**Product:** an Arduino robot drummer in a closing box, to accompany one guitarist through an amplifier.

**Who and why**
- A research group studies how players keep time with a machine that they can see as well as hear. It builds the units for its own experiments.
- 10 units a year.

**What it must do**
- Play three voices: snare, kick and hi-hat, each with its own level control.
- Strike snare and kick with real moving parts. A player seated in front must see each blow.
- Reach 8 snare strokes and 4 kick blows a second.
- Show its state on a small display and a lamp, and start and stop by a switch.

**Connections**
- 12 V from the group's 2 A adapters: 5.5 x 2.1 mm barrel plug, centre positive. Draw no more than 14 W.
- 6.35 mm mono jack to the amplifier.

**Size and handling**
- Closed: at most 240 x 240 mm on the table and 210 mm high, with all fittings.
- At most 1.6 kg.
- Once opened, it stays open unaided and stands on its own feet.
- Controls take a 10 N push from a finger.

**Use and care**
- Dry rooms, on a table.
- A jammed striker, or the box shut on one, must not burn out a drive.
- The group changes and repairs striking parts between experiments. The moving works must come out with a screwdriver, without cutting a glued joint.

**Who makes it**
- A small woodworking shop; one person assembles by hand.
- No moulds or press tools. The smallest router cutter is 2 mm.

# The design

**What the beat asks of the drives**

Eight snare strokes a second leave 125 ms for each. A metal-geared micro servo turns at about 600°/s without load, gives 0.06 N m steadily and stalls at 0.18 N m. A stick that rises 45° and is driven slightly past its drum travels 46° each way, or 154 ms there and back. One stick is therefore too slow. Two sticks taking turns have 250 ms each.

Solenoids would be faster, but a stroke of some 10 mm is hard to see from a chair. The servo lifts the tip of a 123 mm stick by 123 × sin 45° = 87 mm.

Power settles the hi-hat. Each servo draws 0.8 A at 5 V when stalled, so three take 12 W. A fourth, for a struck cymbal, would make 16 W against a limit of 14 W. The hi-hat is therefore electronic: white noise, gated by a transistor that the controller switches.

**A box that opens towards the player**

Plain walls of full height with a flat lid would hide the works from the front. Here the front wall is 75 mm high and the side walls rise from 90 to 165 mm. A wedge-shaped lid carries the rest and swings to the rear. The snare stands left, the kick right, the three knobs on a ledge in front, and display, lamp and switch on a shelf at the rear.

A black floor, flush with the ledge, divides the box. Strikers stand on it; servos and the main circuit board lie beneath.

**Sticks that leave their motors below**

Servos in line with the sticks would need no linkage. But each takes 31 mm outside its stick, which makes a head about 87 mm wide and puts 26 g on top of a tall post. With the servos under the floor, the tower is 32 mm wide across its cheeks.

A 20 mm horn, a 134.5 mm push rod and a 20 mm tail form a parallelogram, so the stick copies the servo 1:1. The worst push in the rod is at the top of travel: 0.18 / (0.020 × cos 50°) = 14 N. Its 7 x 3 mm plywood section buckles at about π² × 6,000 × 15.75 / 134.5² = 52 N, taking 6 GPa for the plywood.

Jammed at the top, a stick lifts the tower with 14 N from the rod and 1 N from the tip. Both sticks make 30 N. The servo plates push down on the same floor, so most of this force closes within it.

Both sticks turn on one 2 mm stainless wire, in brass hubs 12.8 mm long. Play at the tip is 0.08 × 123/20 from the two link pins plus 0.05 × 143/20 from the hub, about 0.9 mm. The stick is driven 1.8 mm past the sheet, so play doesn't swallow the blow.

**A snare without a tensioned skin**

A skin needs a hoop and tensioners. A 0.8 mm aluminium sheet needs neither: its rear is bonded to a foam pad, and its front lies loose on a snack can and buzzes. The foam also takes up scatter in the can's height. A cap 3.2 mm above the sheet, near its front left corner, keeps the loose end from jumping away. A piezo disc under the can's steel end picks up the sound.

**A kick that strikes both ways**

A foam beater swings 38° between two sponge pads, each over a piezo disc, and squeezes the 10 mm sponge by about 3 mm. With one pad, the return would be silent; with two, every swing is a blow.

The deck covers most of the beater, so only its nose shows from a chair. To make each swing plainer, a fibreboard gear, 114 mm across, turns with it on top. It meshes with nothing; its rim moves 57 × 0.66 rad = 38 mm and shows the beat. Even as a solid disc it would have ½ × 0.069 × 0.057² = 1.1 × 10⁻⁴ kg m². At 0.06 N m it reaches full speed in 20 ms, so a swing takes about 63 + 20 = 83 ms.

A hollow aluminium spindle joins arm and gear and runs in an acetal bush in the deck, which takes side load off the servo. Two fixed centres would fight each other, so the servo's plate can shift 1.2 mm each way. Its two screws are tightened once the bush has drawn it into line.

**Pieces that a wood shop can make ten times**

- Walls, floor, deck and gear are routed MDF, mostly 3 mm. Inside corners carry the cutter's radius; the gear's tooth roots, 1.1 mm in radius, suit the 2 mm cutter.
- Sticks, rods, cheeks and servo plates are routed plywood, because they are narrow or take screws in their edges.
- Posts, cleats and the tower block are sawn from planed pine and give the thin panels glue area and screw depth.
- Hubs, bushes, pins and spindle are turned. The drum sheet and the gear's carrier are laser-cut.
- Tips, pads and beater are rubber or foam, cut or routed.
- Servos, switches, potentiometers, hinges, latch, display and can are bought.

**Power, signals and a jam**

The 12 V inlet and a main switch feed a board on the bottom. It carries the Arduino, a 5 V 3 A converter for the servos, the pickup amplifiers and the mixer. Each servo has its own resettable fuse. If one draws a mean of over 0.4 A for a second, the controller turns the converter off. This is also meant to cover a lid shut on a raised stick, since there is no lid switch.

Leads from above pass through grommets in the floor and end in keyed plugs. None crosses a moving joint. Spare turns let the bottom be lowered by 60 mm to unplug them.

**Keeping the lid up**

Stop hinges hold the lid at 105°, which is 15° past upright; a strap comes taut at the same angle. The strap pulls only about 7 mm from the hinge pin, so it helps the hinges but isn't relied on alone. The lid's rear panel is recessed behind the sticks' tails.

**Together, and apart again**

The strikers are built up on the floor, which is lowered into the case as one unit. The rear wall follows with its rail and shelf, then the lid and the bottom. For repair, the bottom is lowered and the leads unplugged, the rear unit and the cap are unscrewed, and the floor's own screws and two in the right wall are undone. The floor then lifts out.

**Check against the brief**

- Size closed: met, 214 x 211 x 190 mm of 240 x 240 x 210 mm, over screw heads, latch and output jack, but without the open lid's support, which must fold within 240 x 240 mm.
- Mass: estimated at 1.35 kg without that support; to be weighed with it.
- Snare rate: to be tested. With all 5 g of a stick counted at its tip, a full stroke takes about 180 ms of the 250 ms.
- Kick rate: to be tested; 83 ms of 250 ms.
- Blows seen from the front: met, 87 mm at the tips and 38 mm at the gear's rim.
- Levels, display, lamp, switch and connectors: met, with three knobs, a 1.3 inch display, an 8 mm LED, a toggle switch, a 5.5 x 2.1 mm inlet and a 6.35 mm mono jack.
- Voices: not shown. The strikers and pickups are drawn, but the sound board's circuit isn't in the model yet. It must be drawn, and all three voices heard through an amplifier.
- Power: about 7 W before converter loss with every servo at its 0.4 A limit. With all three stalled it is 12.9 W, which stays within 14 W only if the converter is at least 92% efficient. One that reaches this at 2.4 A must be chosen. To be tested.
- 10 N on controls: missed at the start lever, which moves to and fro 160 mm above the table. There, a push of about 5 N to the rear tips the open box. The support required under "Stays open and stands" raises this to 3.21 / 0.16, about 20 N. Pulled to the front, the lever tips the box at (1.07 × 9.81 × 0.092 + 0.28 × 9.81 × 0.222) / 0.16, just under 10 N, as the feet span 182 mm. The support adds only its own weight against that, so it must be heavy enough, or the front feet moved forward, to bring this pull above 10 N. The pull is to be tested with it fitted. Strength is to be tested. The ledge sees 1.9 MPa over the 19 mm gap under a knob; the start switch sits 8 mm from the shelf's right bracket.
- Jam: to be tested. Just under the 0.4 A limit, a drive can push on at about 0.18 × 0.4/0.8 = 0.09 N m, more than its steady 0.06 N m. The limit must therefore come down to about 0.8 × 0.06/0.18 = 0.27 A.
- Stays open and stands: missed. The lid holds itself up and the box stands on its feet, but a push of (1.07 × 9.81 × 0.09 − 0.28 × 9.81 × 0.04) / 0.39, about 2 N, on the open lid's top tips the box. That is too little, so before release the box must get a support, not yet in the model, that reaches 180 mm behind the rear feet whenever the lid is open. How it folds, what brings it out with the lid and what locks it there are still to be worked out. It raises that push to (0.83 + 1.35 × 9.81 × 0.18) / 0.39, about 8 N. With the lid's top 0.22 m above the hinge pins, the hinges then have to bear 8 × 0.22 = 1.8 N m, so their screws are to be tested at that push.
- Works out by screwdriver: met, with 18 screws to undo and no glued joint in the way.
- Ten a year without moulds or press tools: met for the wood, rubber and foam, which are sawn, routed or cut. The turned and laser-cut pieces need an outside workshop, still to be found.
- Dry rooms: met, as plain MDF is made for dry use.

The shelf rests on a plywood bracket at each end, glued to the rear wall and screwed through it. Without the one at the lamp, a hand leaning there would pry at the shelf's screws with a lever of about 8 to 1. The bracket's own screw sits 22 mm above its lower edge and the lamp 26 mm from the wall, so there the lever is 26/22, about 1.2 to 1.

design.py (build123d, millimetres) builds the pieces and their assembly, and ends with product, the parts list, where each made piece names the folder of its shop programs. Its other words: bodies: what moves as one, the first standing still; joins: how the copies of a body hold; joints: a tree, each at 0 in the pose drawn; stops: copies that meet at the end of a range; loops: pins that close a linkage; cables: drawn only; order: each copy with the way it comes from, and how far; show: about six seconds of the product at work; slings: cloth or cord fast to two bodies; bends: pressed aside as the other moves; yearly: how many are made in a year; spec: the ratings, loads, sizes and flows of such a product; drives: what moves each axis; tools: tool points with their payload. Part 1 of 3:

FILE: design.py
"""A robot drummer in a fibreboard case.

Two servos beat sticks on a sheet that lies on a can (snare), a third swings a foam block between
two piezo pads (kick), and a transistor gates white noise (hi-hat). x runs to the right, y to the
back, z up, from under the front left corner. Flat pieces are built lying, their thickness along z.
"""

import math

from build123d import *


# ---- Screw holes: clearance, pilot, countersink
CLEAR, PILOT, SINK = 3.4, 2.1, 6.1  # 3 mm wood screws and M3
SMALL_CLEAR, SMALL_PILOT, SMALL_SINK = 2.6, 1.5, 4.1  # 2 mm wood screws, 2.2 pan heads and M2
PILOT_DEPTH = 10.5
CUTTER_R = 1.5  # inside corners of routed pieces
LEAD_HOLE, GROMMET_D, GROMMET_LIP, TWIN_CORE = 9, 12, 1.5, 1.2  # passes a two-pin plug
GROMMET_ROOM = GROMMET_D + 2

# ---- Case
BOARD = 3  # fibreboard
FACING = 1  # black laminate
WIDTH, DEPTH = 210, 200
LEVEL = 75  # top of front wall, ledge and floor
SIDE_FRONT, REAR_H = 90, 165
LID_SIDE_PLAY, LID_LEAD_IN = 1, 1  # beside all that stands above the side walls, and the bevel that guides the lid past it
SKIRT = 1  # the walls end above the table
FOOT_D, FOOT_H = 12, 3
INNER = WIDTH - 2 * BOARD
UNDER = LEVEL - BOARD
WELL = FOOT_H + BOARD  # top of the bottom
PANEL_PLAY = 0.2
POST_W, POST_D = 22, 20
POST_X = (BOARD + POST_W / 2, WIDTH - BOARD - POST_W / 2)
POST_SCREW_Y = 14
WALL_SCREW_Z = (12, 59)
CLEAT = 10
CLEAT_X = (BOARD + CLEAT / 2, WIDTH - BOARD - CLEAT / 2)
CLEAT_SCREW_Y = (60, 140)
GLUE_BLOCK_L = 40
LEDGE_D = 24
BEARER_T, BEARER_H, POT_NOTCH = 18, 24, (19, 9.5)  # under the ledge
FLOOR_Y = BOARD + LEDGE_D
RAIL_D, RAIL_H = 7, 19
RAIL_Y, RAIL_Z = DEPTH - BOARD - RAIL_D, REAR_H - RAIL_H
RAIL_SCREW = (RAIL_Y + RAIL_D / 2, 157)  # y, z: through each side wall
SIDE_SLOPE = (REAR_H - SIDE_FRONT) / (RAIL_Y - BOARD)
SHORT_STRIP_L = 24
RECESS_X, RECESS_D = (38, 82), 4.5  # room for the push rods
SOCKET_Z = 50  # sockets in the rear wall
JACK_X, POWER_SWITCH_X, INLET_X = 118, 145, 170
INLET_PIN_D = 2  # centre pin for the adapter's 5.5 x 2.1 barrel plug
FELT_W, FELT_H, FELT_T, FELT_AT = 38, 26, 1, (86, 104)

# ---- Knobs and latch
KNOB_X, KNOB_Y = (40, 66, 92), 14
KNOB_D, KNOB_H, KNOB_RIM, KNOB_LIFT = 14, 16.5, 1.3, 0.5
POT_TAB = 7.8
LATCH_Z, LATCH_SCREW_X, LATCH_SCREW_Z = 69, 11.5, -10  # the lever's pin; screws from there
LATCH_OUT, LATCH_PLATE, HASP_LIFT = 4, 1, 20
KEEPER_Z, KEEPER_SCREW_X, KEEPER_SCREW_Z = 76, 10, 7

# ---- Snare
SNARE_X, CAN_Y = 54, 65.5
BASE_TOP = LEVEL + BOARD
BASE_X, BASE_Y, BASE_WAIST = (8.5, 108), 43, 112
EDGING = 2
CAN_D, CAN_H, CAN_WALL = 75, 85, 0.8
PLUG_D, PLUG_T, PLUG_SCREW_X = 73, 9, 20
CAN_TOP = BASE_TOP + CAN_H
SHEET_W, SHEET_L, SHEET_T, SHEET_R, SHEET_Y = 84, 107, 0.8, 4, 28
PATCH_W, PATCH_L, PATCH_T, PATCH_R = 58, 28, 0.5, 6
SADDLE_W, SADDLE_L, SADDLE_T, SADDLE_Y = 50, 20, 6, 120
SADDLE_PAD_T = 2  # foam that takes up the scatter in the can's height
SADDLE_TOP = CAN_TOP - SADDLE_PAD_T
SHEET_POST_T = 9
UPRIGHT_Y, UPRIGHT_W, UPRIGHT_TOP = 33.5, 33, 177
UPRIGHT_T = BOARD + LID_SIDE_PLAY
CAP_T, CAP_LEG, CAP_BLUNT = 9, 33, 2
CAP_Z = UPRIGHT_TOP - FACING - CAP_T
CAP_SCREW_Y = (6, 18)
TAB_W, TAB_TOP, TAB_DOWN, TAB_T = 9, 7, 8, 0.5

# ---- Tower and sticks
PIVOT_Y, PIVOT_Z = 169, 172.5
STICK_PITCH, STICK_L, STICK_W = 22, 123, 8
STICK_X = (SNARE_X - STICK_PITCH / 2, SNARE_X + STICK_PITCH / 2)
STICK_LIFT = (0.5, 40)  # left and right, above level
STICK_LOW, STICK_HIGH = -1.2, 50  # driven 1.8 past the sheet, twice the linkage's play, which the rubber tip and the stick give; wound up
CRANK = 20  # stick's tail and servo horn alike: a parallelogram
ROD_W = 7
SIDE_GAP = 0.5  # kept by the pins' shoulders and the hubs' ends
PIN_D, PIN_HOLE = 2, 2.2
PIN_FIT, WIRE_BORE = 0.04, 2.05  # a link pin's play in its reamed hole; the hubs' bore on the drawn wire
PIN_SEAT_D, TAIL_BUSH_D, EPOXY_PLAY, LEAD_IN = 3, 3.5, 0.05, 0.3
PIN_HEAD_D, PIN_HEAD_T, PIN_END = 4, 0.8, 0.8
CLIP_GROOVE_D, CLIP_T, CLIP_GROOVE_W = 1.5, 0.4, 0.45  # DIN 6799 1.5
PIN_PLAY = 0.3
TIP_D, TIP_L, TIP_DROP = 12, 10, 1.9
TOWER_W = STICK_PITCH + BOARD + 2 * SIDE_GAP
TOWER_X = (SNARE_X - TOWER_W / 2, SNARE_X + TOWER_W / 2)
TOWER_Y, TOWER_H = (157, 175), 30
TOWER_SCREW = (165, 100)  # y, z
CHEEK_WAIST, CHEEK_HEAD, CHEEK_TOP = (172, 148), (180, 166), 178  # y, z
FOOT_PLATE_Y, FOOT_PLATE_H = (153, 174), 38
BRACE_T, BRACE_Y, BRACE_H = 15, 134, (32, 38)
WIRE_OUT, HOOK_R, HOOK_H, HOOK_LEG = 3, 2.5, 9, 10
STICK_HUB_D, STICK_HUB_SEAT_D, STICK_HUB_PLAY = 5, 4, 0.1
STICK_HUB_L, STICK_HUB_SEAT_L = TOWER_W / 2 - 2 * STICK_HUB_PLAY, BOARD + SIDE_GAP - STICK_HUB_PLAY

# ---- Servos (micro size, 21-tooth spline)
SERVO_L, SERVO_W, SERVO_AXIS = 22.8, 12.2, 6.1
SERVO_MID = SERVO_AXIS - SERVO_L / 2
SERVO_UP, SERVO_DOWN, SERVO_COLLAR = 6.8, 15.9, 4
EAR_L, EAR_T, EAR_PITCH = 32.3, 2.5, 27.8
EAR_X = (SERVO_MID - EAR_PITCH / 2, SERVO_MID + EAR_PITCH / 2)
SPLINE_D, SPLINE_H, SPLINE_TEETH = 4.8, 3, 21
HORN_TOP, HORN_T = 15, 1.5
SERVO_PLAY = 0.6
SERVO_Z = 38  # axis of the stick servos
SERVO_PLATE_T, SERVO_PLATE_END = 9, 14
SERVO_PLATE_Y, SERVO_PLATE_SCREW_Y = (-17, 7), (-12, 2)  # from the axis
KICK_PLATE_L, KICK_PLATE_W, KICK_PLATE_T = 66, 40, 6
KICK_PLATE_SCREWS, KICK_PLATE_FLOAT = [(SERVO_MID + x, 11) for x in (-26, 26)], 1.2  # from the axis, behind the deck; their room each way in the floor
KICK_WINDOW = (38, 24)
NUT_SLOT_L, NUT_SLOT_W, NUT_SLOT_DEPTH = 34.4, 4.05, 2  # keeps the two M2 nuts from turning
ROD_L = PIVOT_Z - SERVO_Z
ROD_X = tuple(x + BOARD + SIDE_GAP for x in STICK_X)
HORN_SIDE = (-1, 1)  # the horns lie outside the rods
HORN_X = tuple(x + s * (BOARD / 2 + SIDE_GAP) for x, s in zip(ROD_X, HORN_SIDE))
SERVO_PLATE_X = tuple(x + s * (HORN_TOP + SERVO_PLATE_T / 2) for x, s in zip(HORN_X, HORN_SIDE))

# ---- Kick
KICK_X, KICK_Y = 146, 105
KICK_RANGE = (-7, 31)  # from the left pad to the right one; the beater squeezes the sponge by 2.7 over each pickup
KICK_SERVO_Z = UNDER - KICK_PLATE_T - EAR_T
ARM_Z = KICK_SERVO_Z + HORN_TOP
ARM_L, ARM_W, ARM_LEAD, HUB_D, HUB_SCREW = 70, 8, 6, 20, 7
BEATER_W, BEATER_L, BEATER_H, BEATER_R, BEATER_SKEW, BEATER_LIP = 26, 33, 24, 59, 13, 0.5
BEATER_NOSE, BEATER_FLARE = 7, 24  # behind its nose the left flank flares out, to lie flat on its pad
DECK_Z = 106
DECK_TOP = DECK_Z + BOARD
SUPPORT_T, SUPPORT_Y, DECK_REAR = (7, 12), (44, FLOOR_Y + PANEL_PLAY), 109
SUPPORT_X = (BASE_X[1] - SUPPORT_T[0] / 2, WIDTH - BOARD - SUPPORT_T[1] / 2)
DECK_SCREW_Y = ((53, 102), (34, 102))  # left, right
SUPPORT_SCREW_Y = (62, 90)
SIDE_SCREWS = ((32, 91), (51, 98))  # y, z
DECK_FRONT, DECK_NOTCH, DECK_NOSE, DECK_CORNER, DECK_LOBE = 40, 161, (197, 22), (10, 7), 13
PAD_W, PAD_H, PAD_T, BACKING_T = 28, 28, 10, 2
PAD_Y, PAD_Z = (58, 43), 91
PIEZO_D, PIEZO_T = 20, 0.4
GEAR_D, GEAR_T, GEAR_Z, GEAR_TEETH = 114, 9, 113, 52
TOOTH_DEPTH, TOOTH_ROOT_R, TOOTH_FLANK = 5.5, 1.1, 21
SPOKES, SPOKE_W, WINDOW_D, WINDOW_R = 5, 18, 95, 5
SPOKE_SCREWS = (26, 33)
HUB_BORE_D, HUB_BORE_H, SPOKE_BORE_D, SPOKE_BORE_H = 11, 2, 4.5, 1.6
CARRIER_T, CARRIER_HUB, CARRIER_W = 2, 16, 9
JOURNAL_D, JOURNAL_PLAY, SPIGOT_D, SPIGOT_FLATS, SPIGOT_PLAY, KEY_PLAY = 10, 0.2, 8, 7, 0.2, 0.05
HUB_SLEEVE_D, HUB_SLEEVE_L, HUB_SLEEVE_PLAY = 10, GEAR_T - HUB_BORE_H, 0.2
SPINDLE_Z, SPINDLE_FLANGE_T, SPINDLE_BORE = ARM_Z + BOARD, 3, 4.2
SPINDLE_SHOULDER = GEAR_Z - CARRIER_T - SPINDLE_Z
SPINDLE_L = GEAR_Z + GEAR_T - HUB_BORE_H - 0.5 - SPINDLE_Z
HUB_THREAD_D, HUB_THREAD_L = 5, 10  # M5
BUSH_D, BUSH_PRESS, BUSH_L, BUSH_FLANGE_D, BUSH_FLANGE_T = 13, 0.08, 6, 17, 1.5

# ---- Shelf
SHELF_X, SHELF_Y, SHELF_Z = 104, 147, RAIL_Z - BOARD
SHELF_SCREW_X = (118, 190)
CONTROL_Y = 171
LAMP_X, DISPLAY_X, TOGGLE_X = 121, 158, 190
WINDOW_W, WINDOW_H, DISPLAY_GAP = 30, 18, 0.8
DISPLAY_AHEAD, DISPLAY_HEADER = 4, 15  # the module's middle lies ahead of the window's, and its pins behind it
BRACKET_L, BRACKET_H, BRACKET_T, BRACKET_TOE = 40, 30, 9, 5
BRACKET_X, BRACKET_SCREW_DOWN = (SHELF_X + 1.5, WIDTH - BOARD - PANEL_PLAY - BRACKET_T), 8  # left faces, the first clear of the felt; screw below the shelf
COLLAR_D, COLLAR_H, COLLAR_SEAT_D, COLLAR_SEAT_H, COLLAR_SPIGOT_D, COLLAR_BORE = 18, 6, 16.4, 2, 10, 6
GLUE_PLAY = 0.3
DOME_D, DOME_H, DOME_NECK = 20, 30, 16
BOARD_BLOCK_W, BOARD_BLOCK_L, BOARD_BLOCK_T = 8, 30, 6

# ---- Circuit boards
PCB_T, STANDOFF_H = 1.6, 8
PCB_Z = WELL + STANDOFF_H
SOUND_SIZE, SOUND_AT, SOUND_HOLE_IN = (130, 106), (40, 34), 4.5
SOUND_HOLES = [(x, y) for x in (SOUND_HOLE_IN, SOUND_SIZE[0] - SOUND_HOLE_IN) for y in (SOUND_HOLE_IN, SOUND_SIZE[1] - SOUND_HOLE_IN)]
SOUND_SOCKETS = {"out": (16, 99), "left servo": (36, 100), "right servo": (52, 100), "kick servo": (68, 100), "panel": (102, 100), "supply": (111, 69),
                 "snare level": (18, 7), "kick level": (34, 7), "hat level": (50, 7), "snare": (7, 29), "left pad": (7, 43), "right pad": (7, 57)}
PANEL_SIZE, PANEL_OFF = (54, 34), 2
PANEL_HOLES = [(x, PANEL_OFF + y) for x in (-23, 23) for y in (-11, 11)]
PANEL_SOCKETS = {"harness": (-6, -9), "lamp": (13, -6), "toggle": (-16, 2)}
DISPLAY_PINS = [((k - 1.5) * 2.54, DISPLAY_HEADER - DISPLAY_AHEAD) for k in range(4)]  # from the left, seen on the glass: GND, VCC, SCL, SDA
FLOOR_LEAD_HOLES = {"snare": (SNARE_X, CAN_Y), "left pad": (116, 78), "right pad": (187, 70), "lamp and start": (102, 166), "panel supply": (150, 140), "display": (164, 140)}

# ---- Lid
LID_OPEN, LID_PLAY = 105, 0.8
HINGE_X, HINGE_GAP, KNUCKLE = (24, 186), 4, 3.2
HINGE_L, HINGE_W, LEAF_T, HINGE_SCREW_IN, HINGE_SCREW_X = 25, 28, 1.2, 7, (-8, 8)
HINGE_HEEL = 4.2  # from the pin; the heels of the two leaves meet when the lid is open
HINGE_Y, HINGE_Z, LID_RIM = DEPTH + KNUCKLE / 2, REAR_H + HINGE_GAP / 2, REAR_H + HINGE_GAP
LID_REAR_T, LID_REAR_H = 6, 18
TAIL_ROOM_W, TAIL_ROOM_H, TAIL_ROOM_D, TAIL_ROOM_R = 36, 11, 2, 3.2  # keeps the shut lid 3 clear of the sticks' tails and their rods
TAIL_ROOM_X = RECESS_X[0] + TAIL_ROOM_W / 2 - WIDTH / 2  # from the lid's middle
LID_IN = LID_RIM + LID_REAR_H
LID_X = (BOARD, WIDTH - BOARD)  # inner faces of its sides
LID_Y = (BOARD - LID_PLAY, DEPTH - LID_REAR_T)  # inner faces of its front and rear
BATTEN_W = 31
LID_BLOCK_L, LID_BLOCK_HOLE = 40, 4
LID_SIDE_SCREW = (LID_Y[1] - LID_BLOCK_L / 2, (LID_RIM + LID_IN - BOARD) / 2)  # y, z: into each block
STRAP_X, STRAP_Z, STRAP_T, STRAP_NECK, STRAP_PAD, STRAP_R = 91, 159.5, 1.5, 9, 16, 1.5
STRAP_RISE = 38  # its slope when taut
STRAP_BEND = REAR_H - STRAP_Z - STRAP_R * math.tan(math.radians(45 - STRAP_RISE / 2))  # from the lower screw to the bend, which is drawn tight over the rail's edge
STRAP_SHOULDER = 7  # from the upper screw to the neck
STRAP_BLOCK_X, STRAP_BLOCK_W, STRAP_BLOCK_T, STRAP_SCREW_UP = 99, 30, 9, 4

MIN = (Align.MIN, Align.MIN)
UP, DOWN = (Align.CENTER, Align.CENTER, Align.MIN), (Align.CENTER, Align.CENTER, Align.MAX)
X, Y, Z = Vector(1, 0, 0), Vector(0, 1, 0), Vector(0, 0, 1)


def sin(degrees):
    return math.sin(math.radians(degrees))


def cos(degrees):
    return math.cos(math.radians(degrees))


def facing(way, x=0, y=0, z=0):
    """A place whose z points that way."""
    return Plane((x, y, z), z_dir=way).location


def along(x, y=0, z=0):
    """A flat piece standing from front to back: its x to the back, its y up, its thickness to the right."""
    return Pos(x, y, z) * Plane.YZ.location


def across(x, y, z=0):
    """A flat piece standing from left to right: its y up, its thickness to the front."""
    return Pos(x, y, z) * Plane.XZ.location


def drill(way, points, d, depth=None, sink=None):
    """Holes in the face that looks that way."""
    with Locations(*[facing(way, *point) for point in points]):
        if sink:
            CounterSinkHole(d / 2, sink / 2, depth, counter_sink_angle=90)
        else:
            Hole(d / 2, depth)


def holes(points, d):
    """Round holes in a sketch."""
    with Locations(*points):
        Circle(d / 2, mode=Mode.SUBTRACT)


def plain(width, height, thickness, corner=0):
    """A flat piece without holes, about the middle of its underside."""
    with BuildPart() as piece:
        with BuildSketch():
            RectangleRounded(width, height, corner) if corner else Rectangle(width, height)
        extrude(amount=thickness)
    return piece.part


LID = Pos(0, HINGE_Y, HINGE_Z) * Rot(X=-LID_OPEN) * Pos(0, -HINGE_Y, -HINGE_Z)  # from shut to open
STRAP = across(STRAP_X, RAIL_Y - FACING, STRAP_Z)
STRAP_SLOPE = Pos(0, STRAP_BEND, -STRAP_R) * Rot(X=STRAP_RISE - 90) * Pos(0, 0, STRAP_R)  # past the bend
_slope = Plane(LID.inverse() * STRAP * STRAP_SLOPE)
STRAP_REACH = (LID_IN - STRAP_BLOCK_T - _slope.origin.Z) / _slope.y_dir.Z  # from the bend to the block
STRAP_BLOCK_L = LID_Y[1] - FACING - (_slope.origin + _slope.y_dir * STRAP_REACH).Y
STRAP_BEVEL = 180 - LID_OPEN - STRAP_RISE
STRAP_RUN = STRAP_REACH + STRAP_SCREW_UP
CAP_EDGE = (CAP_LEG + CAP_BLUNT) / 2  # middle of the cap's long edge, from its square corner
PLATE_SCREWS = [(x, PIVOT_Y + y) for x in SERVO_PLATE_X for y in SERVO_PLATE_SCREW_Y]
BRACE_X = TOWER_X[1] - BRACE_T / 2
PLUG_SCREWS = [(SNARE_X + s * PLUG_SCREW_X, CAN_Y) for s in (-1, 1)]
BASE_SCREWS = [(SNARE_X, sum(TOWER_Y) / 2), (BRACE_X, (BRACE_Y + TOWER_Y[0]) / 2), (SNARE_X, SADDLE_Y)]
SUPPORT_SCREWS = [(x, y) for x in SUPPORT_X for y in SUPPORT_SCREW_Y]
DECK_SCREWS = [(x, y) for x, ys in zip(SUPPORT_X, DECK_SCREW_Y) for y in ys]
WALL_SCREWS = [(x, z) for x in POST_X for z in WALL_SCREW_Z]
BOTTOM_SCREWS = [(x, y) for x in CLEAT_X for y in CLEAT_SCREW_Y]
HINGE_SCREWS = [x + dx for x in HINGE_X for dx in HINGE_SCREW_X]
STANDOFFS = [(SOUND_AT[0] + x, SOUND_AT[1] + y) for x, y in SOUND_HOLES]
CATCH_SCREWS = [(WIDTH / 2 + s * LATCH_SCREW_X, LATCH_Z + LATCH_SCREW_Z) for s in (-1, 1)]
KICK_FLOOR_SCREWS = [(KICK_X + x, KICK_Y + y) for x, y in KICK_PLATE_SCREWS]
SHELF_SCREWS = [(x, RAIL_Y + RAIL_D / 2) for x in SHELF_SCREW_X]
BRACKET_SCREWS = [(x + BRACKET_T / 2, SHELF_Z - BRACKET_SCREW_DOWN) for x in BRACKET_X]


# ---------------------------------------------------------------- Case

def rim(y):
    """Height of the side walls' sloping edge."""
    return SIDE_FRONT + (y - BOARD) * SIDE_SLOPE


def lid_room(front, bottom, length, z):
    """Thins a piece that stands against a side wall, above that wall's rim, from z upward; front and bottom are where its corner lies in the case."""
    with BuildSketch(mode=Mode.PRIVATE) as room:
        Polygon((0, rim(front) - bottom), (length, rim(front + length) - bottom), (length, LID_IN), (0, LID_IN), align=None)
    extrude(Pos(Z=z) * room.sketch, amount=LID_SIDE_PLAY, dir=Z, mode=Mode.SUBTRACT)


def side_wall(screws):
    with BuildPart() as wall:
        with BuildSketch():
            Polygon((BOARD, SKIRT), (DEPTH, SKIRT), (DEPTH, REAR_H), (RAIL_Y, REAR_H), (BOARD, SIDE_FRONT), align=None)
            holes([RAIL_SCREW, *screws], SMALL_CLEAR)
        extrude(amount=BOARD)
    return wall.part


def make_left_wall():
    return side_wall(())


def make_right_wall():
    return side_wall(SIDE_SCREWS)


def make_front_wall():
    with BuildPart() as wall:
        with BuildSketch():
            with Locations((0, SKIRT)):
                Rectangle(WIDTH, LEVEL - SKIRT, align=MIN)
            holes(WALL_SCREWS + CATCH_SCREWS, SMALL_CLEAR)
        extrude(amount=BOARD)
    return wall.part


def make_rear_wall():
    with BuildPart() as wall:
        with BuildSketch():
            with Locations((BOARD, SKIRT)):
                Rectangle(INNER, REAR_H - SKIRT, align=MIN)
            holes([(x, HINGE_Z - HINGE_SCREW_IN) for x in HINGE_SCREWS], SMALL_CLEAR)
            holes(WALL_SCREWS + BRACKET_SCREWS, SMALL_CLEAR)
            holes([(JACK_X, SOCKET_Z)], 9.7)  # 6.35 mm jack socket
            holes([(POWER_SWITCH_X, SOCKET_Z)], 16.3)  # M16 push switch
            holes([(INLET_X, SOCKET_Z)], 12.2)  # M12 barrel socket
        extrude(amount=BOARD)
    return wall.part


def make_bottom():
    with BuildPart() as bottom:
        with BuildSketch():
            with Locations((WIDTH / 2, DEPTH / 2)):
                Rectangle(INNER - 2 * PANEL_PLAY, DEPTH - 2 * BOARD - 2 * PANEL_PLAY)
            holes(STANDOFFS, CLEAR)
        extrude(amount=BOARD)
        drill(-Z, [(*p, 0) for p in BOTTOM_SCREWS], CLEAR, sink=SINK)
    return bottom.part


def make_post():
    with BuildPart() as post:
        Box(POST_W, POST_D, UNDER - WELL, align=(Align.CENTER, Align.MIN, Align.MIN))
        drill(-Y, [(0, 0, z - WELL) for z in WALL_SCREW_Z], SMALL_PILOT, PILOT_DEPTH)
        drill(Z, [(0, POST_SCREW_Y - BOARD, UNDER - WELL)], SMALL_PILOT, PILOT_DEPTH)
    return post.part


def make_cleat():
    with BuildPart() as cleat:
        Box(CLEAT, DEPTH - 2 * (BOARD + POST_D), CLEAT, align=UP)
        drill(Z, [(0, y - DEPTH / 2, CLEAT) for y in CLEAT_SCREW_Y], PILOT)
    return cleat.part


def make_glue_block():
    return plain(CLEAT, CLEAT, GLUE_BLOCK_L)


def make_ledge():
    with BuildPart() as ledge:
        with BuildSketch():
            with Locations((BOARD + PANEL_PLAY, BOARD)):
                Rectangle(INNER - 2 * PANEL_PLAY, LEDGE_D, align=MIN)
            holes([(x, POST_SCREW_Y) for x in POST_X], SMALL_CLEAR)
            holes([(x, KNOB_Y) for x in KNOB_X], 7.3)  # M7 potentiometer bush
        extrude(amount=BOARD)
        drill(-Z, [(x - POT_TAB, KNOB_Y, 0) for x in KNOB_X], 3, 1.7)  # the potentiometers' tabs
    return ledge.part


def make_bearer():
    """Glued behind the front wall, between the posts: the ledge lies on it on both sides of each potentiometer."""
    with BuildPart() as bearer:
        with BuildSketch() as outline:
            with Locations((WIDTH / 2, UNDER - BEARER_H / 2)):
                Rectangle(INNER - 2 * (POST_W + PANEL_PLAY), BEARER_H)
            with Locations(*[(x, UNDER) for x in KNOB_X]):
                RectangleRounded(POT_NOTCH[0], 2 * POT_NOTCH[1], 3.2, mode=Mode.SUBTRACT)
        extrude(amount=BEARER_T)
        drill(Z, [(*p, BEARER_T) for p in CATCH_SCREWS], SMALL_PILOT, PILOT_DEPTH)
    return bearer.part


def make_floor():
    """With all that stands on it, it lifts out once the rear wall and the cap are unscrewed."""
    with BuildPart() as floor:
        with BuildSketch() as plan:
            with Locations((BOARD + PANEL_PLAY, FLOOR_Y + PANEL_PLAY)):
                Rectangle(INNER - 2 * PANEL_PLAY, DEPTH - BOARD - FLOOR_Y - 2 * PANEL_PLAY, align=MIN)
            with Locations((sum(ROD_X) / 2, TOWER_Y[1] + 1)):
                RectangleRounded(STICK_PITCH + 14, 2 * CRANK, 2, align=(Align.CENTER, Align.MIN), mode=Mode.SUBTRACT)  # push rods with their pins
            with Locations((0, UPRIGHT_Y + UPRIGHT_W / 2)):
                RectangleRounded(2 * BASE_X[0], UPRIGHT_W + 2 * CUTTER_R, CUTTER_R + 0.1, mode=Mode.SUBTRACT)  # upright
            with Locations((KICK_X + SERVO_MID, KICK_Y)):
                RectangleRounded(*KICK_WINDOW, 4, mode=Mode.SUBTRACT)  # kick servo
            holes(KICK_FLOOR_SCREWS, PIN_HOLE + 2 * KICK_PLATE_FLOAT)
            holes(FLOOR_LEAD_HOLES.values(), LEAD_HOLE)
            holes([(x, DEPTH - POST_SCREW_Y) for x in POST_X], SMALL_CLEAR)
        extrude(amount=BOARD)
        drill(Z, [(*p, BOARD) for p in [*PLATE_SCREWS, *[(x, CLEAT_SCREW_Y[1]) for x in CLEAT_X]]], CLEAR, sink=SINK)
        drill(-Z, [(*p, 0) for p in BASE_SCREWS + PLUG_SCREWS], CLEAR, sink=SINK)
        drill(-Z, [(*p, 0) for p in SUPPORT_SCREWS], SMALL_CLEAR, sink=SMALL_SINK)
    return floor.part


def make_rail():
    """About its lower front edge, at the case's left face."""
    with BuildPart() as rail:
        with BuildSketch():
            with Locations((BOARD, 0)):
                Rectangle(INNER, RAIL_D, align=MIN)
            with Locations((sum(RECESS_X) / 2, 0)):
                RectangleRounded(RECESS_X[1] - RECESS_X[0], 2 * RECESS_D, 3.5, mode=Mode.SUBTRACT)
        extrude(amount=RAIL_H)
        drill(Y, [(x, RAIL_D, HINGE_Z - HINGE_SCREW_IN - RAIL_Z) for x in HINGE_SCREWS], SMALL_PILOT, 6.2)
        drill(-Z, [(x, y - RAIL_Y, 0) for x, y in SHELF_SCREWS], SMALL_PILOT, PILOT_DEPTH)
        drill(-Y, [(STRAP_X, 0, STRAP_Z - RAIL_Z)], SMALL_PILOT)
        for way in (-X, X):
            drill(way, [(WIDTH / 2 + way.X * INNER / 2, RAIL_SCREW[0] - RAIL_Y, RAIL_SCREW[1] - RAIL_Z)], SMALL_PILOT, PILOT_DEPTH)
    return rail.part


def make_short_strip():
    return plain(SHORT_STRIP_L, RAIL_H, FACING)


def make_long_strip():
    with BuildPart() as strip:
        with BuildSketch():
            Rectangle(WIDTH - BOARD - RECESS_X[1], RAIL_H, align=MIN)
            holes([(STRAP_X - RECESS_X[1], STRAP_Z - RAIL_Z)], SMALL_CLEAR)
        extrude(amount=FACING)
    return strip.part


def make_felt():
    """The grey patch on the rear wall, behind the leads."""
    with BuildPart() as felt:
        with BuildSketch() as patch:
            Rectangle(FELT_W, FELT_H)
            fillet(patch.vertices().group_by(Axis.Y)[0].sort_by(Axis.X)[0], 16)
            fillet(patch.vertices().group_by(Axis.Y)[-1], 3)
        extrude(amount=FELT_T)
    return felt.part


# ---------------------------------------------------------------- Snare

def make_snare_base():
    left, right = TOWER_X[0] - BOARD - 1, TOWER_X[1] + 2 * BOARD + 1
    with BuildPart() as base:
        with BuildSketch() as plan:
            Polygon((BASE_X[0], BASE_Y), (BASE_X[1], BASE_Y), (BASE_X[1], BASE_WAIST), (right, BASE_WAIST), (right, TOWER_Y[1]),
                    (left, TOWER_Y[1]), (left, BASE_WAIST), (BASE_X[0], BASE_WAIST), align=None)
            fillet([v for v in plan.vertices() if v.Y > BASE_Y + 1 and left <= v.X <= right], 2)
            holes(BASE_SCREWS + PLUG_SCREWS, CLEAR)
            holes(SUPPORT_SCREWS[:2], SMALL_CLEAR)
            holes([FLOOR_LEAD_HOLES["snare"]], GROMMET_ROOM)
        extrude(amount=BOARD)
    return base.part


def make_edging():
    """About the snare base's front left corner."""
    length, ahead = BASE_X[1] - BASE_X[0], UPRIGHT_Y - BASE_Y
    with BuildPart() as edging:
        with BuildSketch() as plan:
            Polygon((0, 0), (0, ahead), (EDGING, ahead), (EDGING, -EDGING), (length, -EDGING), (length, 0), align=None)
            fillet(plan.vertices().sort_by_distance((EDGING, -EDGING, 0))[0], CUTTER_R)
        extrude(amount=BOARD)
    return edging.part


def make_can_plug():
    with BuildPart() as plug:
        with BuildSketch():
            Circle(PLUG_D / 2)
            holes([(0, 0)], GROMMET_ROOM)
            holes([(s * PLUG_SCREW_X, 0) for s in (-1, 1)], PILOT)
        extrude(amount=PLUG_T)
    return plug.part


def make_can_tube():
    with BuildPart() as tube:
        with BuildSketch(Plane.XY.offset(3)):
            Circle(CAN_D / 2)
            Circle(CAN_D / 2 - CAN_WALL, mode=Mode.SUBTRACT)
        extrude(amount=CAN_H - 5)
    return tube.part


def make_can_rim():
    with BuildPart() as rim:
        Cylinder(CAN_D / 2 + 1, 3, align=UP)
        fillet(rim.edges().filter_by(GeomType.CIRCLE), 0.9)
        Hole(CAN_D / 2 - CAN_WALL)
    return rim.part


def make_can_end():
    """The seamed steel end, uppermost; its panel lies 3 below the seam."""
    r = CAN_D / 2 - CAN_WALL
    with BuildPart() as end:
        with BuildSketch(Plane.XZ) as section:
            Polygon((0, -3.3), (r, -3.3), (r, -2), (CAN_D / 2 + 0.4, -2), (CAN_D / 2 + 0.4, 0), (r - 0.3, 0), (r - 0.3, -3), (0, -3), align=None)
            fillet(section.vertices().group_by(Axis.X)[-1], 0.4)
        revolve(axis=Axis.Z)
    return end.part


def make_sheet_post():
    height = SADDLE_TOP - SADDLE_T - BASE_TOP
    with BuildPart() as post:
        with BuildSketch():
            Rectangle(SADDLE_L, height, align=(Align.CENTER, Align.MIN))
        extrude(amount=SHEET_POST_T)
        drill(-Y, [(0, 0, SHEET_POST_T / 2)], PILOT, PILOT_DEPTH)
        drill(Y, [(0, height, SHEET_POST_T / 2)], PILOT, PILOT_DEPTH)
    return post.part


def make_saddle():
    with BuildPart() as saddle:
        Box(SADDLE_W, SADDLE_L, SADDLE_T, align=UP)
        drill(Z, [(0, 0, SADDLE_T)], CLEAR, sink=SINK)
    return saddle.part


def make_saddle_pad():
    return plain(SADDLE_W, SADDLE_L, SADDLE_PAD_T)


def make_drum_sheet():
    """Bonded to the saddle's pad at its rear; its front lies loose on the can and buzzes like a snare."""
    return plain(SHEET_W, SHEET_L, SHEET_T, SHEET_R)


def make_damper():
    with BuildPart() as damper:
        with BuildSketch() as patch:
            Rectangle(PATCH_W, PATCH_L)
            fillet(patch.vertices().group_by(Axis.Y)[0], PATCH_R)
        extrude(amount=PATCH_T)
    return damper.part


def make_upright():
    """It stands on the cleat, glued to the left wall alone; z = 0 is its outer face."""
    with BuildPart() as upright:
        Box(UPRIGHT_W, UPRIGHT_TOP - UNDER, UPRIGHT_T, align=Align.MIN)
        lid_room(UPRIGHT_Y, UNDER, UPRIGHT_W, 0)
        chamfer(upright.edges().group_by(Axis.Y)[-1].sort_by(Axis.Z)[0], LID_LEAD_IN)
        drill(-Z, [(y, CAP_Z + CAP_T / 2 - UNDER, LID_SIDE_PLAY) for y in CAP_SCREW_Y], CLEAR, sink=SINK)
    return upright.part


def make_upright_lining():
    return plain(UPRIGHT_W, CAP_Z - UNDER, FACING)


def cap_outline():
    Polygon((0, 0), (CAP_LEG, 0), (CAP_LEG, CAP_BLUNT), (CAP_LEG + CAP_BLUNT - UPRIGHT_W, UPRIGHT_W), (0, UPRIGHT_W), align=None)


def make_cap():
    with BuildPart() as cap:
        with BuildSketch():
            cap_outline()
        extrude(amount=CAP_T)
        drill(-X, [(0, y, CAP_T / 2) for y in CAP_SCREW_Y], PILOT, PILOT_DEPTH)
    return cap.part


def make_cap_pad():
    with BuildPart() as pad:
        with BuildSketch():
            cap_outline()
            with Locations((CAP_EDGE, CAP_EDGE)):
                Rectangle(2 * TAB_TOP + 1, TAB_W + 1, rotation=45, mode=Mode.SUBTRACT)
        extrude(amount=FACING)
    return pad.part


def make_tab():
    """About the cap's edge, which it is bent over."""
    with BuildPart() as tab:
        with BuildSketch(Plane.XZ) as section:
            Polygon((-TAB_TOP, 0), (TAB_T, 0), (TAB_T, -TAB_DOWN), (2 * TAB_T, -TAB_DOWN), (2 * TAB_T, TAB_T), (-TAB_TOP, TAB_T), align=None)
            fillet(section.vertices().sort_by_distance((2 * TAB_T, TAB_T, 0))[0], 2 * TAB_T)
            fillet(section.vertices().sort_by_distance((TAB_T, 0, 0))[0], TAB_T)
        extrude(amount=TAB_W / 2, both=True)
    return tab.part


# ---------------------------------------------------------------- Tower and sticks

def make_tower_block():
    depth = TOWER_Y[1] - TOWER_Y[0]
    with BuildPart() as block:
        Box(TOWER_W, depth, TOWER_H, align=UP)
        for way in (-X, X):
            drill(way, [(way.X * TOWER_W / 2, TOWER_SCREW[0] - sum(TOWER_Y) / 2, TOWER_SCREW[1] - BASE_TOP)], SMALL_PILOT, PILOT_DEPTH)
        drill(-Z, [(0, 0, 0)], PILOT, PILOT_DEPTH)
    return block.part


def make_brace():
    length = TOWER_Y[0] - BRACE_Y
    with BuildPart() as brace:
        with BuildSketch():
            Polygon((0, 0), (length, 0), (length, BRACE_H[1]), (0, BRACE_H[0]), align=None)
        extrude(amount=BRACE_T)
        drill(-Y, [(length / 2, 0, BRACE_T / 2)], PILOT, PILOT_DEPTH)
    return brace.part


def make_brace_pad():
    return plain(BRACE_T, BRACE_H[0], FACING)


def make_cheek():
    """About the pivot."""
    corners = [(TOWER_Y[0], BASE_TOP), (TOWER_Y[1], BASE_TOP), (TOWER_Y[1], BASE_TOP + TOWER_H), CHEEK_WAIST, CHEEK_HEAD, (CHEEK_HEAD[0], CHEEK_TOP - 3), (TOWER_Y[0], CHEEK_TOP)]
    with BuildPart() as cheek:
        with BuildSketch() as outline:
            Polygon(*[(y - PIVOT_Y, z - PIVOT_Z) for y, z in corners], align=None)
            fillet(outline.vertices().sort_by_distance((CHEEK_WAIST[0] - PIVOT_Y, CHEEK_WAIST[1] - PIVOT_Z, 0))[0], 20)
            fillet(outline.vertices().sort_by(Axis.Y)[-2:], 1.5)
            holes([(TOWER_SCREW[0] - PIVOT_Y, TOWER_SCREW[1] - PIVOT_Z)], SMALL_CLEAR)
        extrude(amount=BOARD)
        drill(Z, [(0, 0, BOARD)], PIN_D - 0.1, sink=PIN_D + 2 * LEAD_IN)  # grips the pivot wire, which enters both cheeks from the right
    return cheek.part


def make_foot_plate():
    with BuildPart() as plate:
        with BuildSketch():
            Rectangle(FOOT_PLATE_Y[1] - FOOT_PLATE_Y[0], FOOT_PLATE_H, align=MIN)
            holes([(TOWER_SCREW[0] - FOOT_PLATE_Y[0], TOWER_SCREW[1] - BASE_TOP)], SMALL_CLEAR)
        extrude(amount=BOARD)
    return plate.part


def make_stick():
    """About the pivot; the tip lies at -x, the tail at +x."""
    with BuildPart() as stick:
        with BuildSketch() as outline:
            with Locations((-STICK_L, 0)):
                Rectangle(STICK_L + CRANK + ROD_W / 2, STICK_W, align=(Align.MIN, Align.CENTER))
            fillet(outline.vertices().group_by(Axis.X)[-1], 1)
            holes([(0, 0)], STICK_HUB_SEAT_D)
            holes([(CRANK, 0)], TAIL_BUSH_D)
        extrude(amount=BOARD)
    return stick.part


def make_tip():
    """About the stick's centre line; the slot is open at the top."""
    with BuildPart() as tip:
        with BuildSketch():
            with Locations((0, -TIP_DROP)):
                Circle(TIP_D / 2)
            with Locations((0, -STICK_W / 2)):
                Rectangle(BOARD, TIP_D, align=(Align.CENTER, Align.MIN), mode=Mode.SUBTRACT)
        extrude(amount=TIP_L)
    return tip.part


def make_push_rod():
    with BuildPart() as rod:
        with BuildSketch():
            with Locations((0, ROD_L / 2)):
                SlotCenterToCenter(ROD_L, ROD_W, rotation=90)
            holes([(0, 0), (0, ROD_L)], PIN_SEAT_D)
        extrude(amount=BOARD)
    return rod.part


WIRE_L = TOWER_W + 2 * BOARD + WIRE_OUT + 0.1  # up to the hook


def make_pivot_wire():
    with BuildPart() as wire:
        with BuildLine(Plane.XZ):
            FilletPolyline((0, 0), (WIRE_L + HOOK_R, 0), (WIRE_L + HOOK_R, HOOK_H), (WIRE_L - HOOK_LEG, HOOK_H), radius=HOOK_R)
        with BuildSketch(Plane.YZ):
            Circle(PIN_D / 2)
        sweep()
        chamfer(wire.edges().sort_by(Axis.X)[0], LEAD_IN)
    return wire.part


def make_stick_hub():
    """Glued in its stick up to the shoulder. Its end at z = 0 runs against the cheek, the other against the second stick's hub."""
    with BuildPart() as hub:
        Cylinder((STICK_HUB_SEAT_D - EPOXY_PLAY) / 2, STICK_HUB_SEAT_L, align=UP)
        chamfer(hub.edges().group_by(Axis.Z)[0], LEAD_IN)
        with Locations((0, 0, STICK_HUB_SEAT_L)):
            Cylinder(STICK_HUB_D / 2, STICK_HUB_L - STICK_HUB_SEAT_L, align=UP)
        Hole(WIRE_BORE / 2)
    return hub.part


def make_tail_bush():
    with BuildPart() as bush:
        Cylinder((TAIL_BUSH_D - EPOXY_PLAY) / 2, BOARD, align=UP)
        chamfer(bush.edges().group_by(Axis.Z)[0], LEAD_IN)
        Hole(PIN_D / 2)
    return bush.part


PIN_SEAT_L = BOARD + SIDE_GAP
TAIL_GRIP = PIN_SEAT_L + BOARD + PIN_PLAY
HORN_GRIP = PIN_SEAT_L + HORN_T + PIN_PLAY


def link_pin(grip):
    """Head under z = 0. Its seat is glued in the push rod and stands out as a shoulder; the E-clip's groove begins at grip."""
    with BuildPart() as pin:
        Cylinder(PIN_HEAD_D / 2, PIN_HEAD_T, align=DOWN)
        Cylinder((PIN_SEAT_D - EPOXY_PLAY) / 2, PIN_SEAT_L, align=UP)
        chamfer(pin.edges().group_by(Axis.Z)[-1], LEAD_IN / 2)
        Cylinder((PIN_D - PIN_FIT) / 2, grip + CLIP_GROOVE_W + PIN_END, align=UP)
        chamfer(pin.edges().group_by(Axis.Z)[-1], LEAD_IN)
        with BuildSketch(Plane.XY.offset(grip)):
            Circle(PIN_D)
            Circle(CLIP_GROOVE_D / 2, mode=Mode.SUBTRACT)
        extrude(amount=CLIP_GROOVE_W, mode=Mode.SUBTRACT)
    return pin.part


def make_tail_pin():
    return link_pin(TAIL_GRIP)


def make_horn_pin():
    return link_pin(HORN_GRIP)


def servo_seat():
    """Window and ear holes of a micro servo whose output lies at the origin."""
    with Locations((SERVO_MID, 0)):
        RectangleRounded(SERVO_L + SERVO_PLAY, SERVO_W + SERVO_PLAY, CUTTER_R + 0.1, mode=Mode.SUBTRACT)
    holes([(x, 0) for x in EAR_X], PIN_HOLE)


def make_servo_plate():
    """About the servo's axis; the edge at -x lies against the floor. The seat is open at the rear, so the servo slides in with its lead."""
    top, (front, rear) = UNDER - SERVO_Z, SERVO_PLATE_Y
    with BuildPart() as plate:
        with BuildSketch() as outline:
            with Locations((-top, front)):
                Rectangle(top + SERVO_PLATE_END, rear - front, align=MIN)
            fillet(outline.vertices().group_by(Axis.X)[-1], 2)
            servo_seat()
            with Locations((SERVO_MID, rear)):
                Rectangle(SERVO_L + SERVO_PLAY, 2 * rear, mode=Mode.SUBTRACT)
        extrude(amount=SERVO_PLATE_T)
        drill(-X, [(-top, y, SERVO_PLATE_T / 2) for y in SERVO_PLATE_SCREW_Y], PILOT, PILOT_DEPTH)
    return plate.part


# ---------------------------------------------------------------- Kick

def nut_slot():
    with BuildSketch(mode=Mode.PRIVATE) as slot:
        with Locations((SERVO_MID, 0)):
            SlotOverall(NUT_SLOT_L, NUT_SLOT_W)
    return slot.sketch


def make_kick_plate():
    """It floats on two screws, which are tightened once the spindle in its bush has drawn the servo into line.
    The nuts lie captive in its top, so the servo's two screws are undone from below; its horn screw comes out up the spindle."""
    with BuildPart() as plate:
        with BuildSketch():
            with Locations((SERVO_MID, 0)):
                RectangleRounded(KICK_PLATE_L, KICK_PLATE_W, 4)
            servo_seat()
            holes(KICK_PLATE_SCREWS, SMALL_PILOT)
        extrude(amount=KICK_PLATE_T)
        extrude(Pos(Z=KICK_PLATE_T) * nut_slot(), amount=NUT_SLOT_DEPTH, dir=-Z, mode=Mode.SUBTRACT)
    return plate.part


def make_kick_arm():
    with BuildPart() as arm:
        with BuildSketch() as outline:
            Circle(HUB_D / 2)
            Rectangle(ARM_W, ARM_L, align=(Align.CENTER, Align.MAX))
            fillet([v for v in outline.vertices() if -HUB_D < v.Y < -1], 6)
            holes([(0, 0)], 5)  # passes the horn's screw
            with PolarLocations(HUB_SCREW, 2, 90 + ARM_LEAD):
                Circle(PIN_HOLE / 2, mode=Mode.SUBTRACT)
        extrude(amount=BOARD)
    return arm.part


def make_beater():
    """About the middle of its underside; the groove for the arm runs along y."""
    half, end = BEATER_W / 2, BEATER_L / 2
    heel = (BEATER_L - BEATER_NOSE) * sin(BEATER_FLARE) / cos(BEATER_FLARE)
    corners = [Vector(p).rotate(Axis.Z, -BEATER_SKEW) for p in ((-half, BEATER_NOSE - end), (-half, -end), (half, -end), (half, end), (-half - heel, end))]
    with BuildPart() as beater:
        with BuildSketch() as plan:
            Polygon(*corners, align=None)
            for corner, radius in zip(corners, (5, 1, 1, 1, 1)):
                fillet(plan.vertices().sort_by_distance(corner)[0], radius)
        extrude(amount=BEATER_H)
        Box(ARM_W, 2 * BEATER_L, BOARD + BEATER_LIP, align=UP, mode=Mode.SUBTRACT)
    return beater.part


def make_spindle():
    """Hollow, so that the horn's screw and its driver pass down it."""
    with BuildPart() as spindle:
        Cylinder(HUB_D / 2, SPINDLE_FLANGE_T, align=UP)
        Cylinder((JOURNAL_D - JOURNAL_PLAY) / 2, SPINDLE_SHOULDER, align=UP)
        chamfer(spindle.edges().group_by(Axis.Z)[-1], 0.3)
        Cylinder((SPIGOT_D - SPIGOT_PLAY) / 2, SPINDLE_L, align=UP)
        chamfer(spindle.edges().group_by(Axis.Z)[-1], 0.3)
        with Locations(*[(s * (SPIGOT_FLATS / 2 + 2), 0, SPINDLE_SHOULDER) for s in (-1, 1)]):
            Box(4, SPIGOT_D, SPINDLE_L, align=UP, mode=Mode.SUBTRACT)
        drill(Z, [(0, 0, SPINDLE_L)], SPINDLE_BORE)
        drill(Z, [(0, 0, SPINDLE_L)], HUB_THREAD_D, HUB_THREAD_L)
        drill(-Z, [(0, s * HUB_SCREW, 0) for s in (-1, 1)], 2, SPINDLE_FLANGE_T)  # M2
    return spindle.part


def make_bush():
    """Its seat is knurled and bites into the deck; drawn plain"""
    with BuildPart() as bush:
        Cylinder((BUSH_D + BUSH_PRESS) / 2, BUSH_L, align=DOWN)
        chamfer(bush.edges().group_by(Axis.Z)[0], 0.5)
        Cylinder(BUSH_FLANGE_D / 2, BUSH_FLANGE_T, align=UP)
        Hole(JOURNAL_D / 2)
    return bush.part


def make_hub_sleeve():
    """Glued in the gear. The hub screw bears on it and clamps the carrier on the spindle's shoulder, metal on metal."""
    return washer(SPIGOT_D, HUB_SLEEVE_D, HUB_SLEEVE_L)


def key_hole():
    with BuildSketch(mode=Mode.PRIVATE) as hole:
        Circle(SPIGOT_D / 2)
        Rectangle(SPIGOT_FLATS + KEY_PLAY, 2 * SPIGOT_D, mode=Mode.INTERSECT)
        fillet([v for v in hole.vertices() if abs(v.Y) > 1], CUTTER_R + 0.1)
    return hole.sketch


def make_carrier():
    """Keyed on the spindle's flats and screwed under one spoke."""
    with BuildPart() as carrier:
        with BuildSketch() as outline:
            Circle(CARRIER_HUB / 2)
            with Locations((0, -SPOKE_SCREWS[1] / 2)):
                SlotCenterToCenter(SPOKE_SCREWS[1], CARRIER_W, rotation=90)
            fillet([v for v in outline.vertices() if -CARRIER_HUB < v.Y < -1], 4)
            holes([(0, -r) for r in SPOKE_SCREWS], 2)  # M2
        extrude(amount=CARRIER_T)
        extrude(key_hole(), amount=CARRIER_T, dir=Z, mode=Mode.SUBTRACT)
    return carrier.part


def make_gear():
    """It meshes with nothing."""
    root = GEAR_D / 2 - TOOTH_DEPTH + TOOTH_ROOT_R
    foot = (root - TOOTH_ROOT_R * sin(TOOTH_FLANK), TOOTH_ROOT_R * cos(TOOTH_FLANK))
    head = (foot[0] + TOOTH_DEPTH * cos(TOOTH_FLANK), foot[1] + TOOTH_DEPTH * sin(TOOTH_FLANK))
    with BuildSketch() as gap:
        with Locations((root, 0)):
            Circle(TOOTH_ROOT_R)
        Polygon((foot[0], -foot[1]), (head[0], -head[1]), head, foot, align=None)
    with BuildSketch() as windows:
        Circle(WINDOW_D / 2)
        with PolarLocations(GEAR_D / 4, SPOKES, -90):
            Rectangle(GEAR_D / 2, SPOKE_W, mode=Mode.SUBTRACT)
        fillet(windows.vertices(), WINDOW_R)
    with BuildPart() as gear:
        with BuildSketch():
            Circle(GEAR_D / 2)
            with PolarLocations(0, GEAR_TEETH, 180 / GEAR_TEETH):
                add(gap.sketch, mode=Mode.SUBTRACT)
            add(windows.sketch, mode=Mode.SUBTRACT)
        extrude(amount=GEAR_T)
        with Locations((0, 0, GEAR_T)):
            CounterBoreHole((HUB_SLEEVE_D + HUB_SLEEVE_PLAY) / 2, HUB_BORE_D / 2, HUB_BORE_H)
            with Locations(*[(0, -r) for r in SPOKE_SCREWS]):
                CounterBoreHole(SMALL_CLEAR / 2, SPOKE_BORE_D / 2, SPOKE_BORE_H)
    return gear.part

def make_deck():
    """About the kick axis."""
    left, right = SUPPORT_X[0] - SUPPORT_T[0] / 2 - 1, WIDTH - BOARD - LID_SIDE_PLAY
    corners = [(left, DECK_FRONT + DECK_CORNER[1]), (left + DECK_CORNER[0], DECK_FRONT), (DECK_NOTCH, DECK_FRONT), DECK_NOSE, (right, DECK_NOSE[1]), (right, DECK_REAR), (left, DECK_REAR)]
    with BuildPart() as deck:
        with BuildSketch() as plan:
            Polygon(*[(x - KICK_X, y - KICK_Y) for x, y in corners], align=None)
            Circle(DECK_LOBE)
            fillet([v for v in plan.vertices() if abs(v.X) < DECK_LOBE + 4], 4)
            holes([(0, 0)], BUSH_D)
            holes([(x - KICK_X, y - KICK_Y) for x, y in DECK_SCREWS], SMALL_CLEAR)
        extrude(amount=BOARD)
        chamfer(deck.edges().group_by(Axis.X)[-1].sort_by(Axis.Z)[-1], LID_LEAD_IN)
    return deck.part


def support(side, bottom):
    """About its lower front corner."""
    front, thick = SUPPORT_Y[side], SUPPORT_T[side]
    with BuildPart() as wall:
        Box(DECK_REAR - front, DECK_Z - bottom, thick, align=Align.MIN)
        drill(Y, [(y - front, DECK_Z - bottom, thick / 2) for y in DECK_SCREW_Y[side]], SMALL_PILOT, PILOT_DEPTH)
        drill(-Y, [(y - front, 0, thick / 2) for y in SUPPORT_SCREW_Y], SMALL_PILOT, 13.5)
        if side:
            lid_room(front, bottom, DECK_REAR - front, thick - LID_SIDE_PLAY)
            drill(Z, [(y - front, z - bottom, thick) for y, z in SIDE_SCREWS], SMALL_PILOT, PILOT_DEPTH)
    return wall.part


def make_left_support():
    return support(0, BASE_TOP)


def make_right_support():
    return support(1, LEVEL)


def make_backing():
    return plain(PAD_W, PAD_H, BACKING_T)


def make_pad():
    return plain(PAD_W, PAD_H, PAD_T)


def make_piezo():
    with BuildPart() as piezo:
        Cylinder(PIEZO_D / 2, PIEZO_T / 2, align=UP)  # brass disc
        Cylinder(PIEZO_D / 2 - 3, PIEZO_T, align=UP)  # ceramic
    return piezo.part


# ---------------------------------------------------------------- Shelf and boards

def make_shelf():
    """About the middle of the display's window."""
    with BuildPart() as shelf:
        with BuildSketch():
            with Locations((SHELF_X - DISPLAY_X, SHELF_Y - CONTROL_Y)):
                Rectangle(WIDTH - BOARD - PANEL_PLAY - SHELF_X, DEPTH - BOARD - PANEL_PLAY - SHELF_Y, align=MIN)
            RectangleRounded(WINDOW_W, WINDOW_H, CUTTER_R + 0.1, mode=Mode.SUBTRACT)
            holes([(LAMP_X - DISPLAY_X, 0)], COLLAR_SPIGOT_D)
            holes([(TOGGLE_X - DISPLAY_X, 0)], 6.2)  # M6 toggle
            holes([(x - DISPLAY_X, y - CONTROL_Y) for x, y in SHELF_SCREWS], SMALL_CLEAR)
        extrude(amount=BOARD)
    return shelf.part


def make_bracket():
    """Glued and screwed to the rear wall under each end of the shelf; about its upper rear corner."""
    with BuildPart() as bracket:
        with BuildSketch():
            Polygon((0, 0), (-BRACKET_L, 0), (-BRACKET_L, -BRACKET_TOE), (-BRACKET_TOE, -BRACKET_H), (0, -BRACKET_H), align=None)
        extrude(amount=BRACKET_T)
        drill(X, [(0, -BRACKET_SCREW_DOWN, BRACKET_T / 2)], SMALL_PILOT, PILOT_DEPTH)
    return bracket.part


def make_board_block():
    with BuildPart() as block:
        with BuildSketch():
            Rectangle(BOARD_BLOCK_W, BOARD_BLOCK_L)
            holes([(0, y - PANEL_OFF) for _, y in PANEL_HOLES[:2]], SMALL_PILOT)
        extrude(amount=BOARD_BLOCK_T)
    return block.part


def make_collar():
    with BuildPart() as collar:
        Cylinder(COLLAR_D / 2, COLLAR_H, align=UP)
        Cylinder((COLLAR_SPIGOT_D - GLUE_PLAY) / 2, BOARD, align=DOWN)
        chamfer(collar.edges().group_by(Axis.Z)[0], 0.5)
        with Locations((0, 0, COLLAR_H)):
            CounterBoreHole(COLLAR_BORE / 2, COLLAR_SEAT_D / 2, COLLAR_SEAT_H)
    return collar.part


def make_dome():
    with BuildPart() as dome:
        with BuildSketch(Plane.XZ):
            for wall, mode in ((0, Mode.ADD), (0.8, Mode.SUBTRACT)):
                r, neck, top = DOME_D / 2 - wall, DOME_NECK / 2 - wall, DOME_H - DOME_D / 2
                with BuildLine():
                    Polyline((0, top + r), (0, 0), (neck, 0), (neck, COLLAR_SEAT_H + 0.5), (r, COLLAR_SEAT_H + 4), (r, top))
                    CenterArc((0, top), r, 0, 90)
                make_face(mode=mode)
        revolve(axis=Axis.Z)
    return dome.part


def make_led():
    with BuildPart() as led:
        Cylinder(4, 11, align=UP)
        fillet(led.edges().group_by(Axis.Z)[-1], 3.8)
        Cylinder(4.5, 2, align=UP)
        with GridLocations(2.54, 1, 2, 1):
            Box(0.5, 0.5, 11, align=DOWN)
    return led.part


def make_display_glass():
    with BuildPart() as glass:
        Box(34.5, 23, 1.5, align=DOWN)
    return glass.part


def make_display_board():
    """Under its glass, whose face is z = 0."""
    with BuildPart() as module:
        with BuildSketch(Plane.XY.offset(-1.5)):
            Rectangle(35.4, 33.5)
            with Locations((0, -33.5 / 2)):
                Rectangle(14, 4, mode=Mode.SUBTRACT)  # notch for the glass's ribbon
        extrude(amount=-1.2)
        with Locations((0, DISPLAY_HEADER, -2.7)):
            Box(4 * 2.54, 2.5, BOARD_BLOCK_T - DISPLAY_GAP - 2.7, align=DOWN)
        drill(Z, [(x, DISPLAY_HEADER, -1.5) for x, _ in DISPLAY_PINS], 0.7)
    return module.part


def make_display_pin():
    with BuildPart() as pin:
        Cylinder(0.35, 8.4, align=DOWN)
        with Locations((0, 0, -1.5)):
            Cone(0.9, 0.4, 1.1, align=UP)
    return pin.part


def make_panel_board():
    with BuildPart() as board:
        with BuildSketch():
            with Locations((0, PANEL_OFF)):
                Rectangle(*PANEL_SIZE)
            holes(PANEL_HOLES, 2.7)
            holes(DISPLAY_PINS, 1)
        extrude(amount=PCB_T)
    return board.part


def make_sound_board():
    with BuildPart() as board:
        with BuildSketch():
            Rectangle(*SOUND_SIZE, align=MIN)
            holes(SOUND_HOLES, 3.2)
        extrude(amount=PCB_T)
    return board.part


# ---------------------------------------------------------------- Lid (drawn shut)

def make_lid_top():
    return plain(WIDTH, DEPTH + LID_PLAY, BOARD)


def make_lid_side():
    with BuildPart() as side:
        with BuildSketch() as outline:
            Polygon((LID_Y[0], rim(LID_Y[0]) + LID_PLAY), (RAIL_Y, REAR_H + LID_PLAY), (DEPTH, REAR_H + LID_PLAY), (DEPTH, LID_IN), (LID_Y[0], LID_IN), align=None)
            holes([LID_SIDE_SCREW], SMALL_CLEAR)
        extrude(amount=BOARD)
    return side.part


def make_lid_front():
    with BuildPart() as front:
        with BuildSketch():
            Rectangle(WIDTH, LID_IN - LEVEL, align=(Align.CENTER, Align.MIN))
            holes([(s * KEEPER_SCREW_X, KEEPER_Z + KEEPER_SCREW_Z - LEVEL) for s in (-1, 1)], SMALL_CLEAR)
        extrude(amount=BOARD)
    return front.part


def tail_room(y):
    """The recess behind the parked sticks, open at the lid's rim, which lies at y."""
    with Locations((TAIL_ROOM_X, y)):
        RectangleRounded(TAIL_ROOM_W, 2 * TAIL_ROOM_H, TAIL_ROOM_R)


def make_lid_rear():
    with BuildPart() as rear:
        Box(LID_X[1] - LID_X[0], LID_REAR_H, LID_REAR_T, align=(Align.CENTER, Align.MIN, Align.MIN))
        with BuildSketch(Plane.XY.offset(LID_REAR_T)):
            tail_room(0)
        extrude(amount=-TAIL_ROOM_D, mode=Mode.SUBTRACT)
        drill(-Z, [(x - WIDTH / 2, HINGE_Z + HINGE_SCREW_IN - LID_RIM, 0) for x in HINGE_SCREWS], SMALL_PILOT)
    return rear.part


def make_lid_strip():
    with BuildPart() as strip:
        Box(LID_X[1] - LID_X[0] - 2 * BATTEN_W, LID_REAR_H, FACING, align=UP)
        with BuildSketch():
            tail_room(-LID_REAR_H / 2)
        extrude(amount=FACING, mode=Mode.SUBTRACT)
    return strip.part


def make_batten():
    return plain(BATTEN_W, LID_Y[1] - LID_Y[0], BOARD)


def make_lid_block():
    with BuildPart() as block:
        with BuildSketch():
            Rectangle(BATTEN_W, LID_BLOCK_L)
            holes([(0, 0)], LID_BLOCK_HOLE)
        extrude(amount=LID_REAR_H - BOARD)
        drill(-X, [(-BATTEN_W / 2, 0, LID_SIDE_SCREW[1] - LID_RIM)], SMALL_PILOT, PILOT_DEPTH)
    return block.part
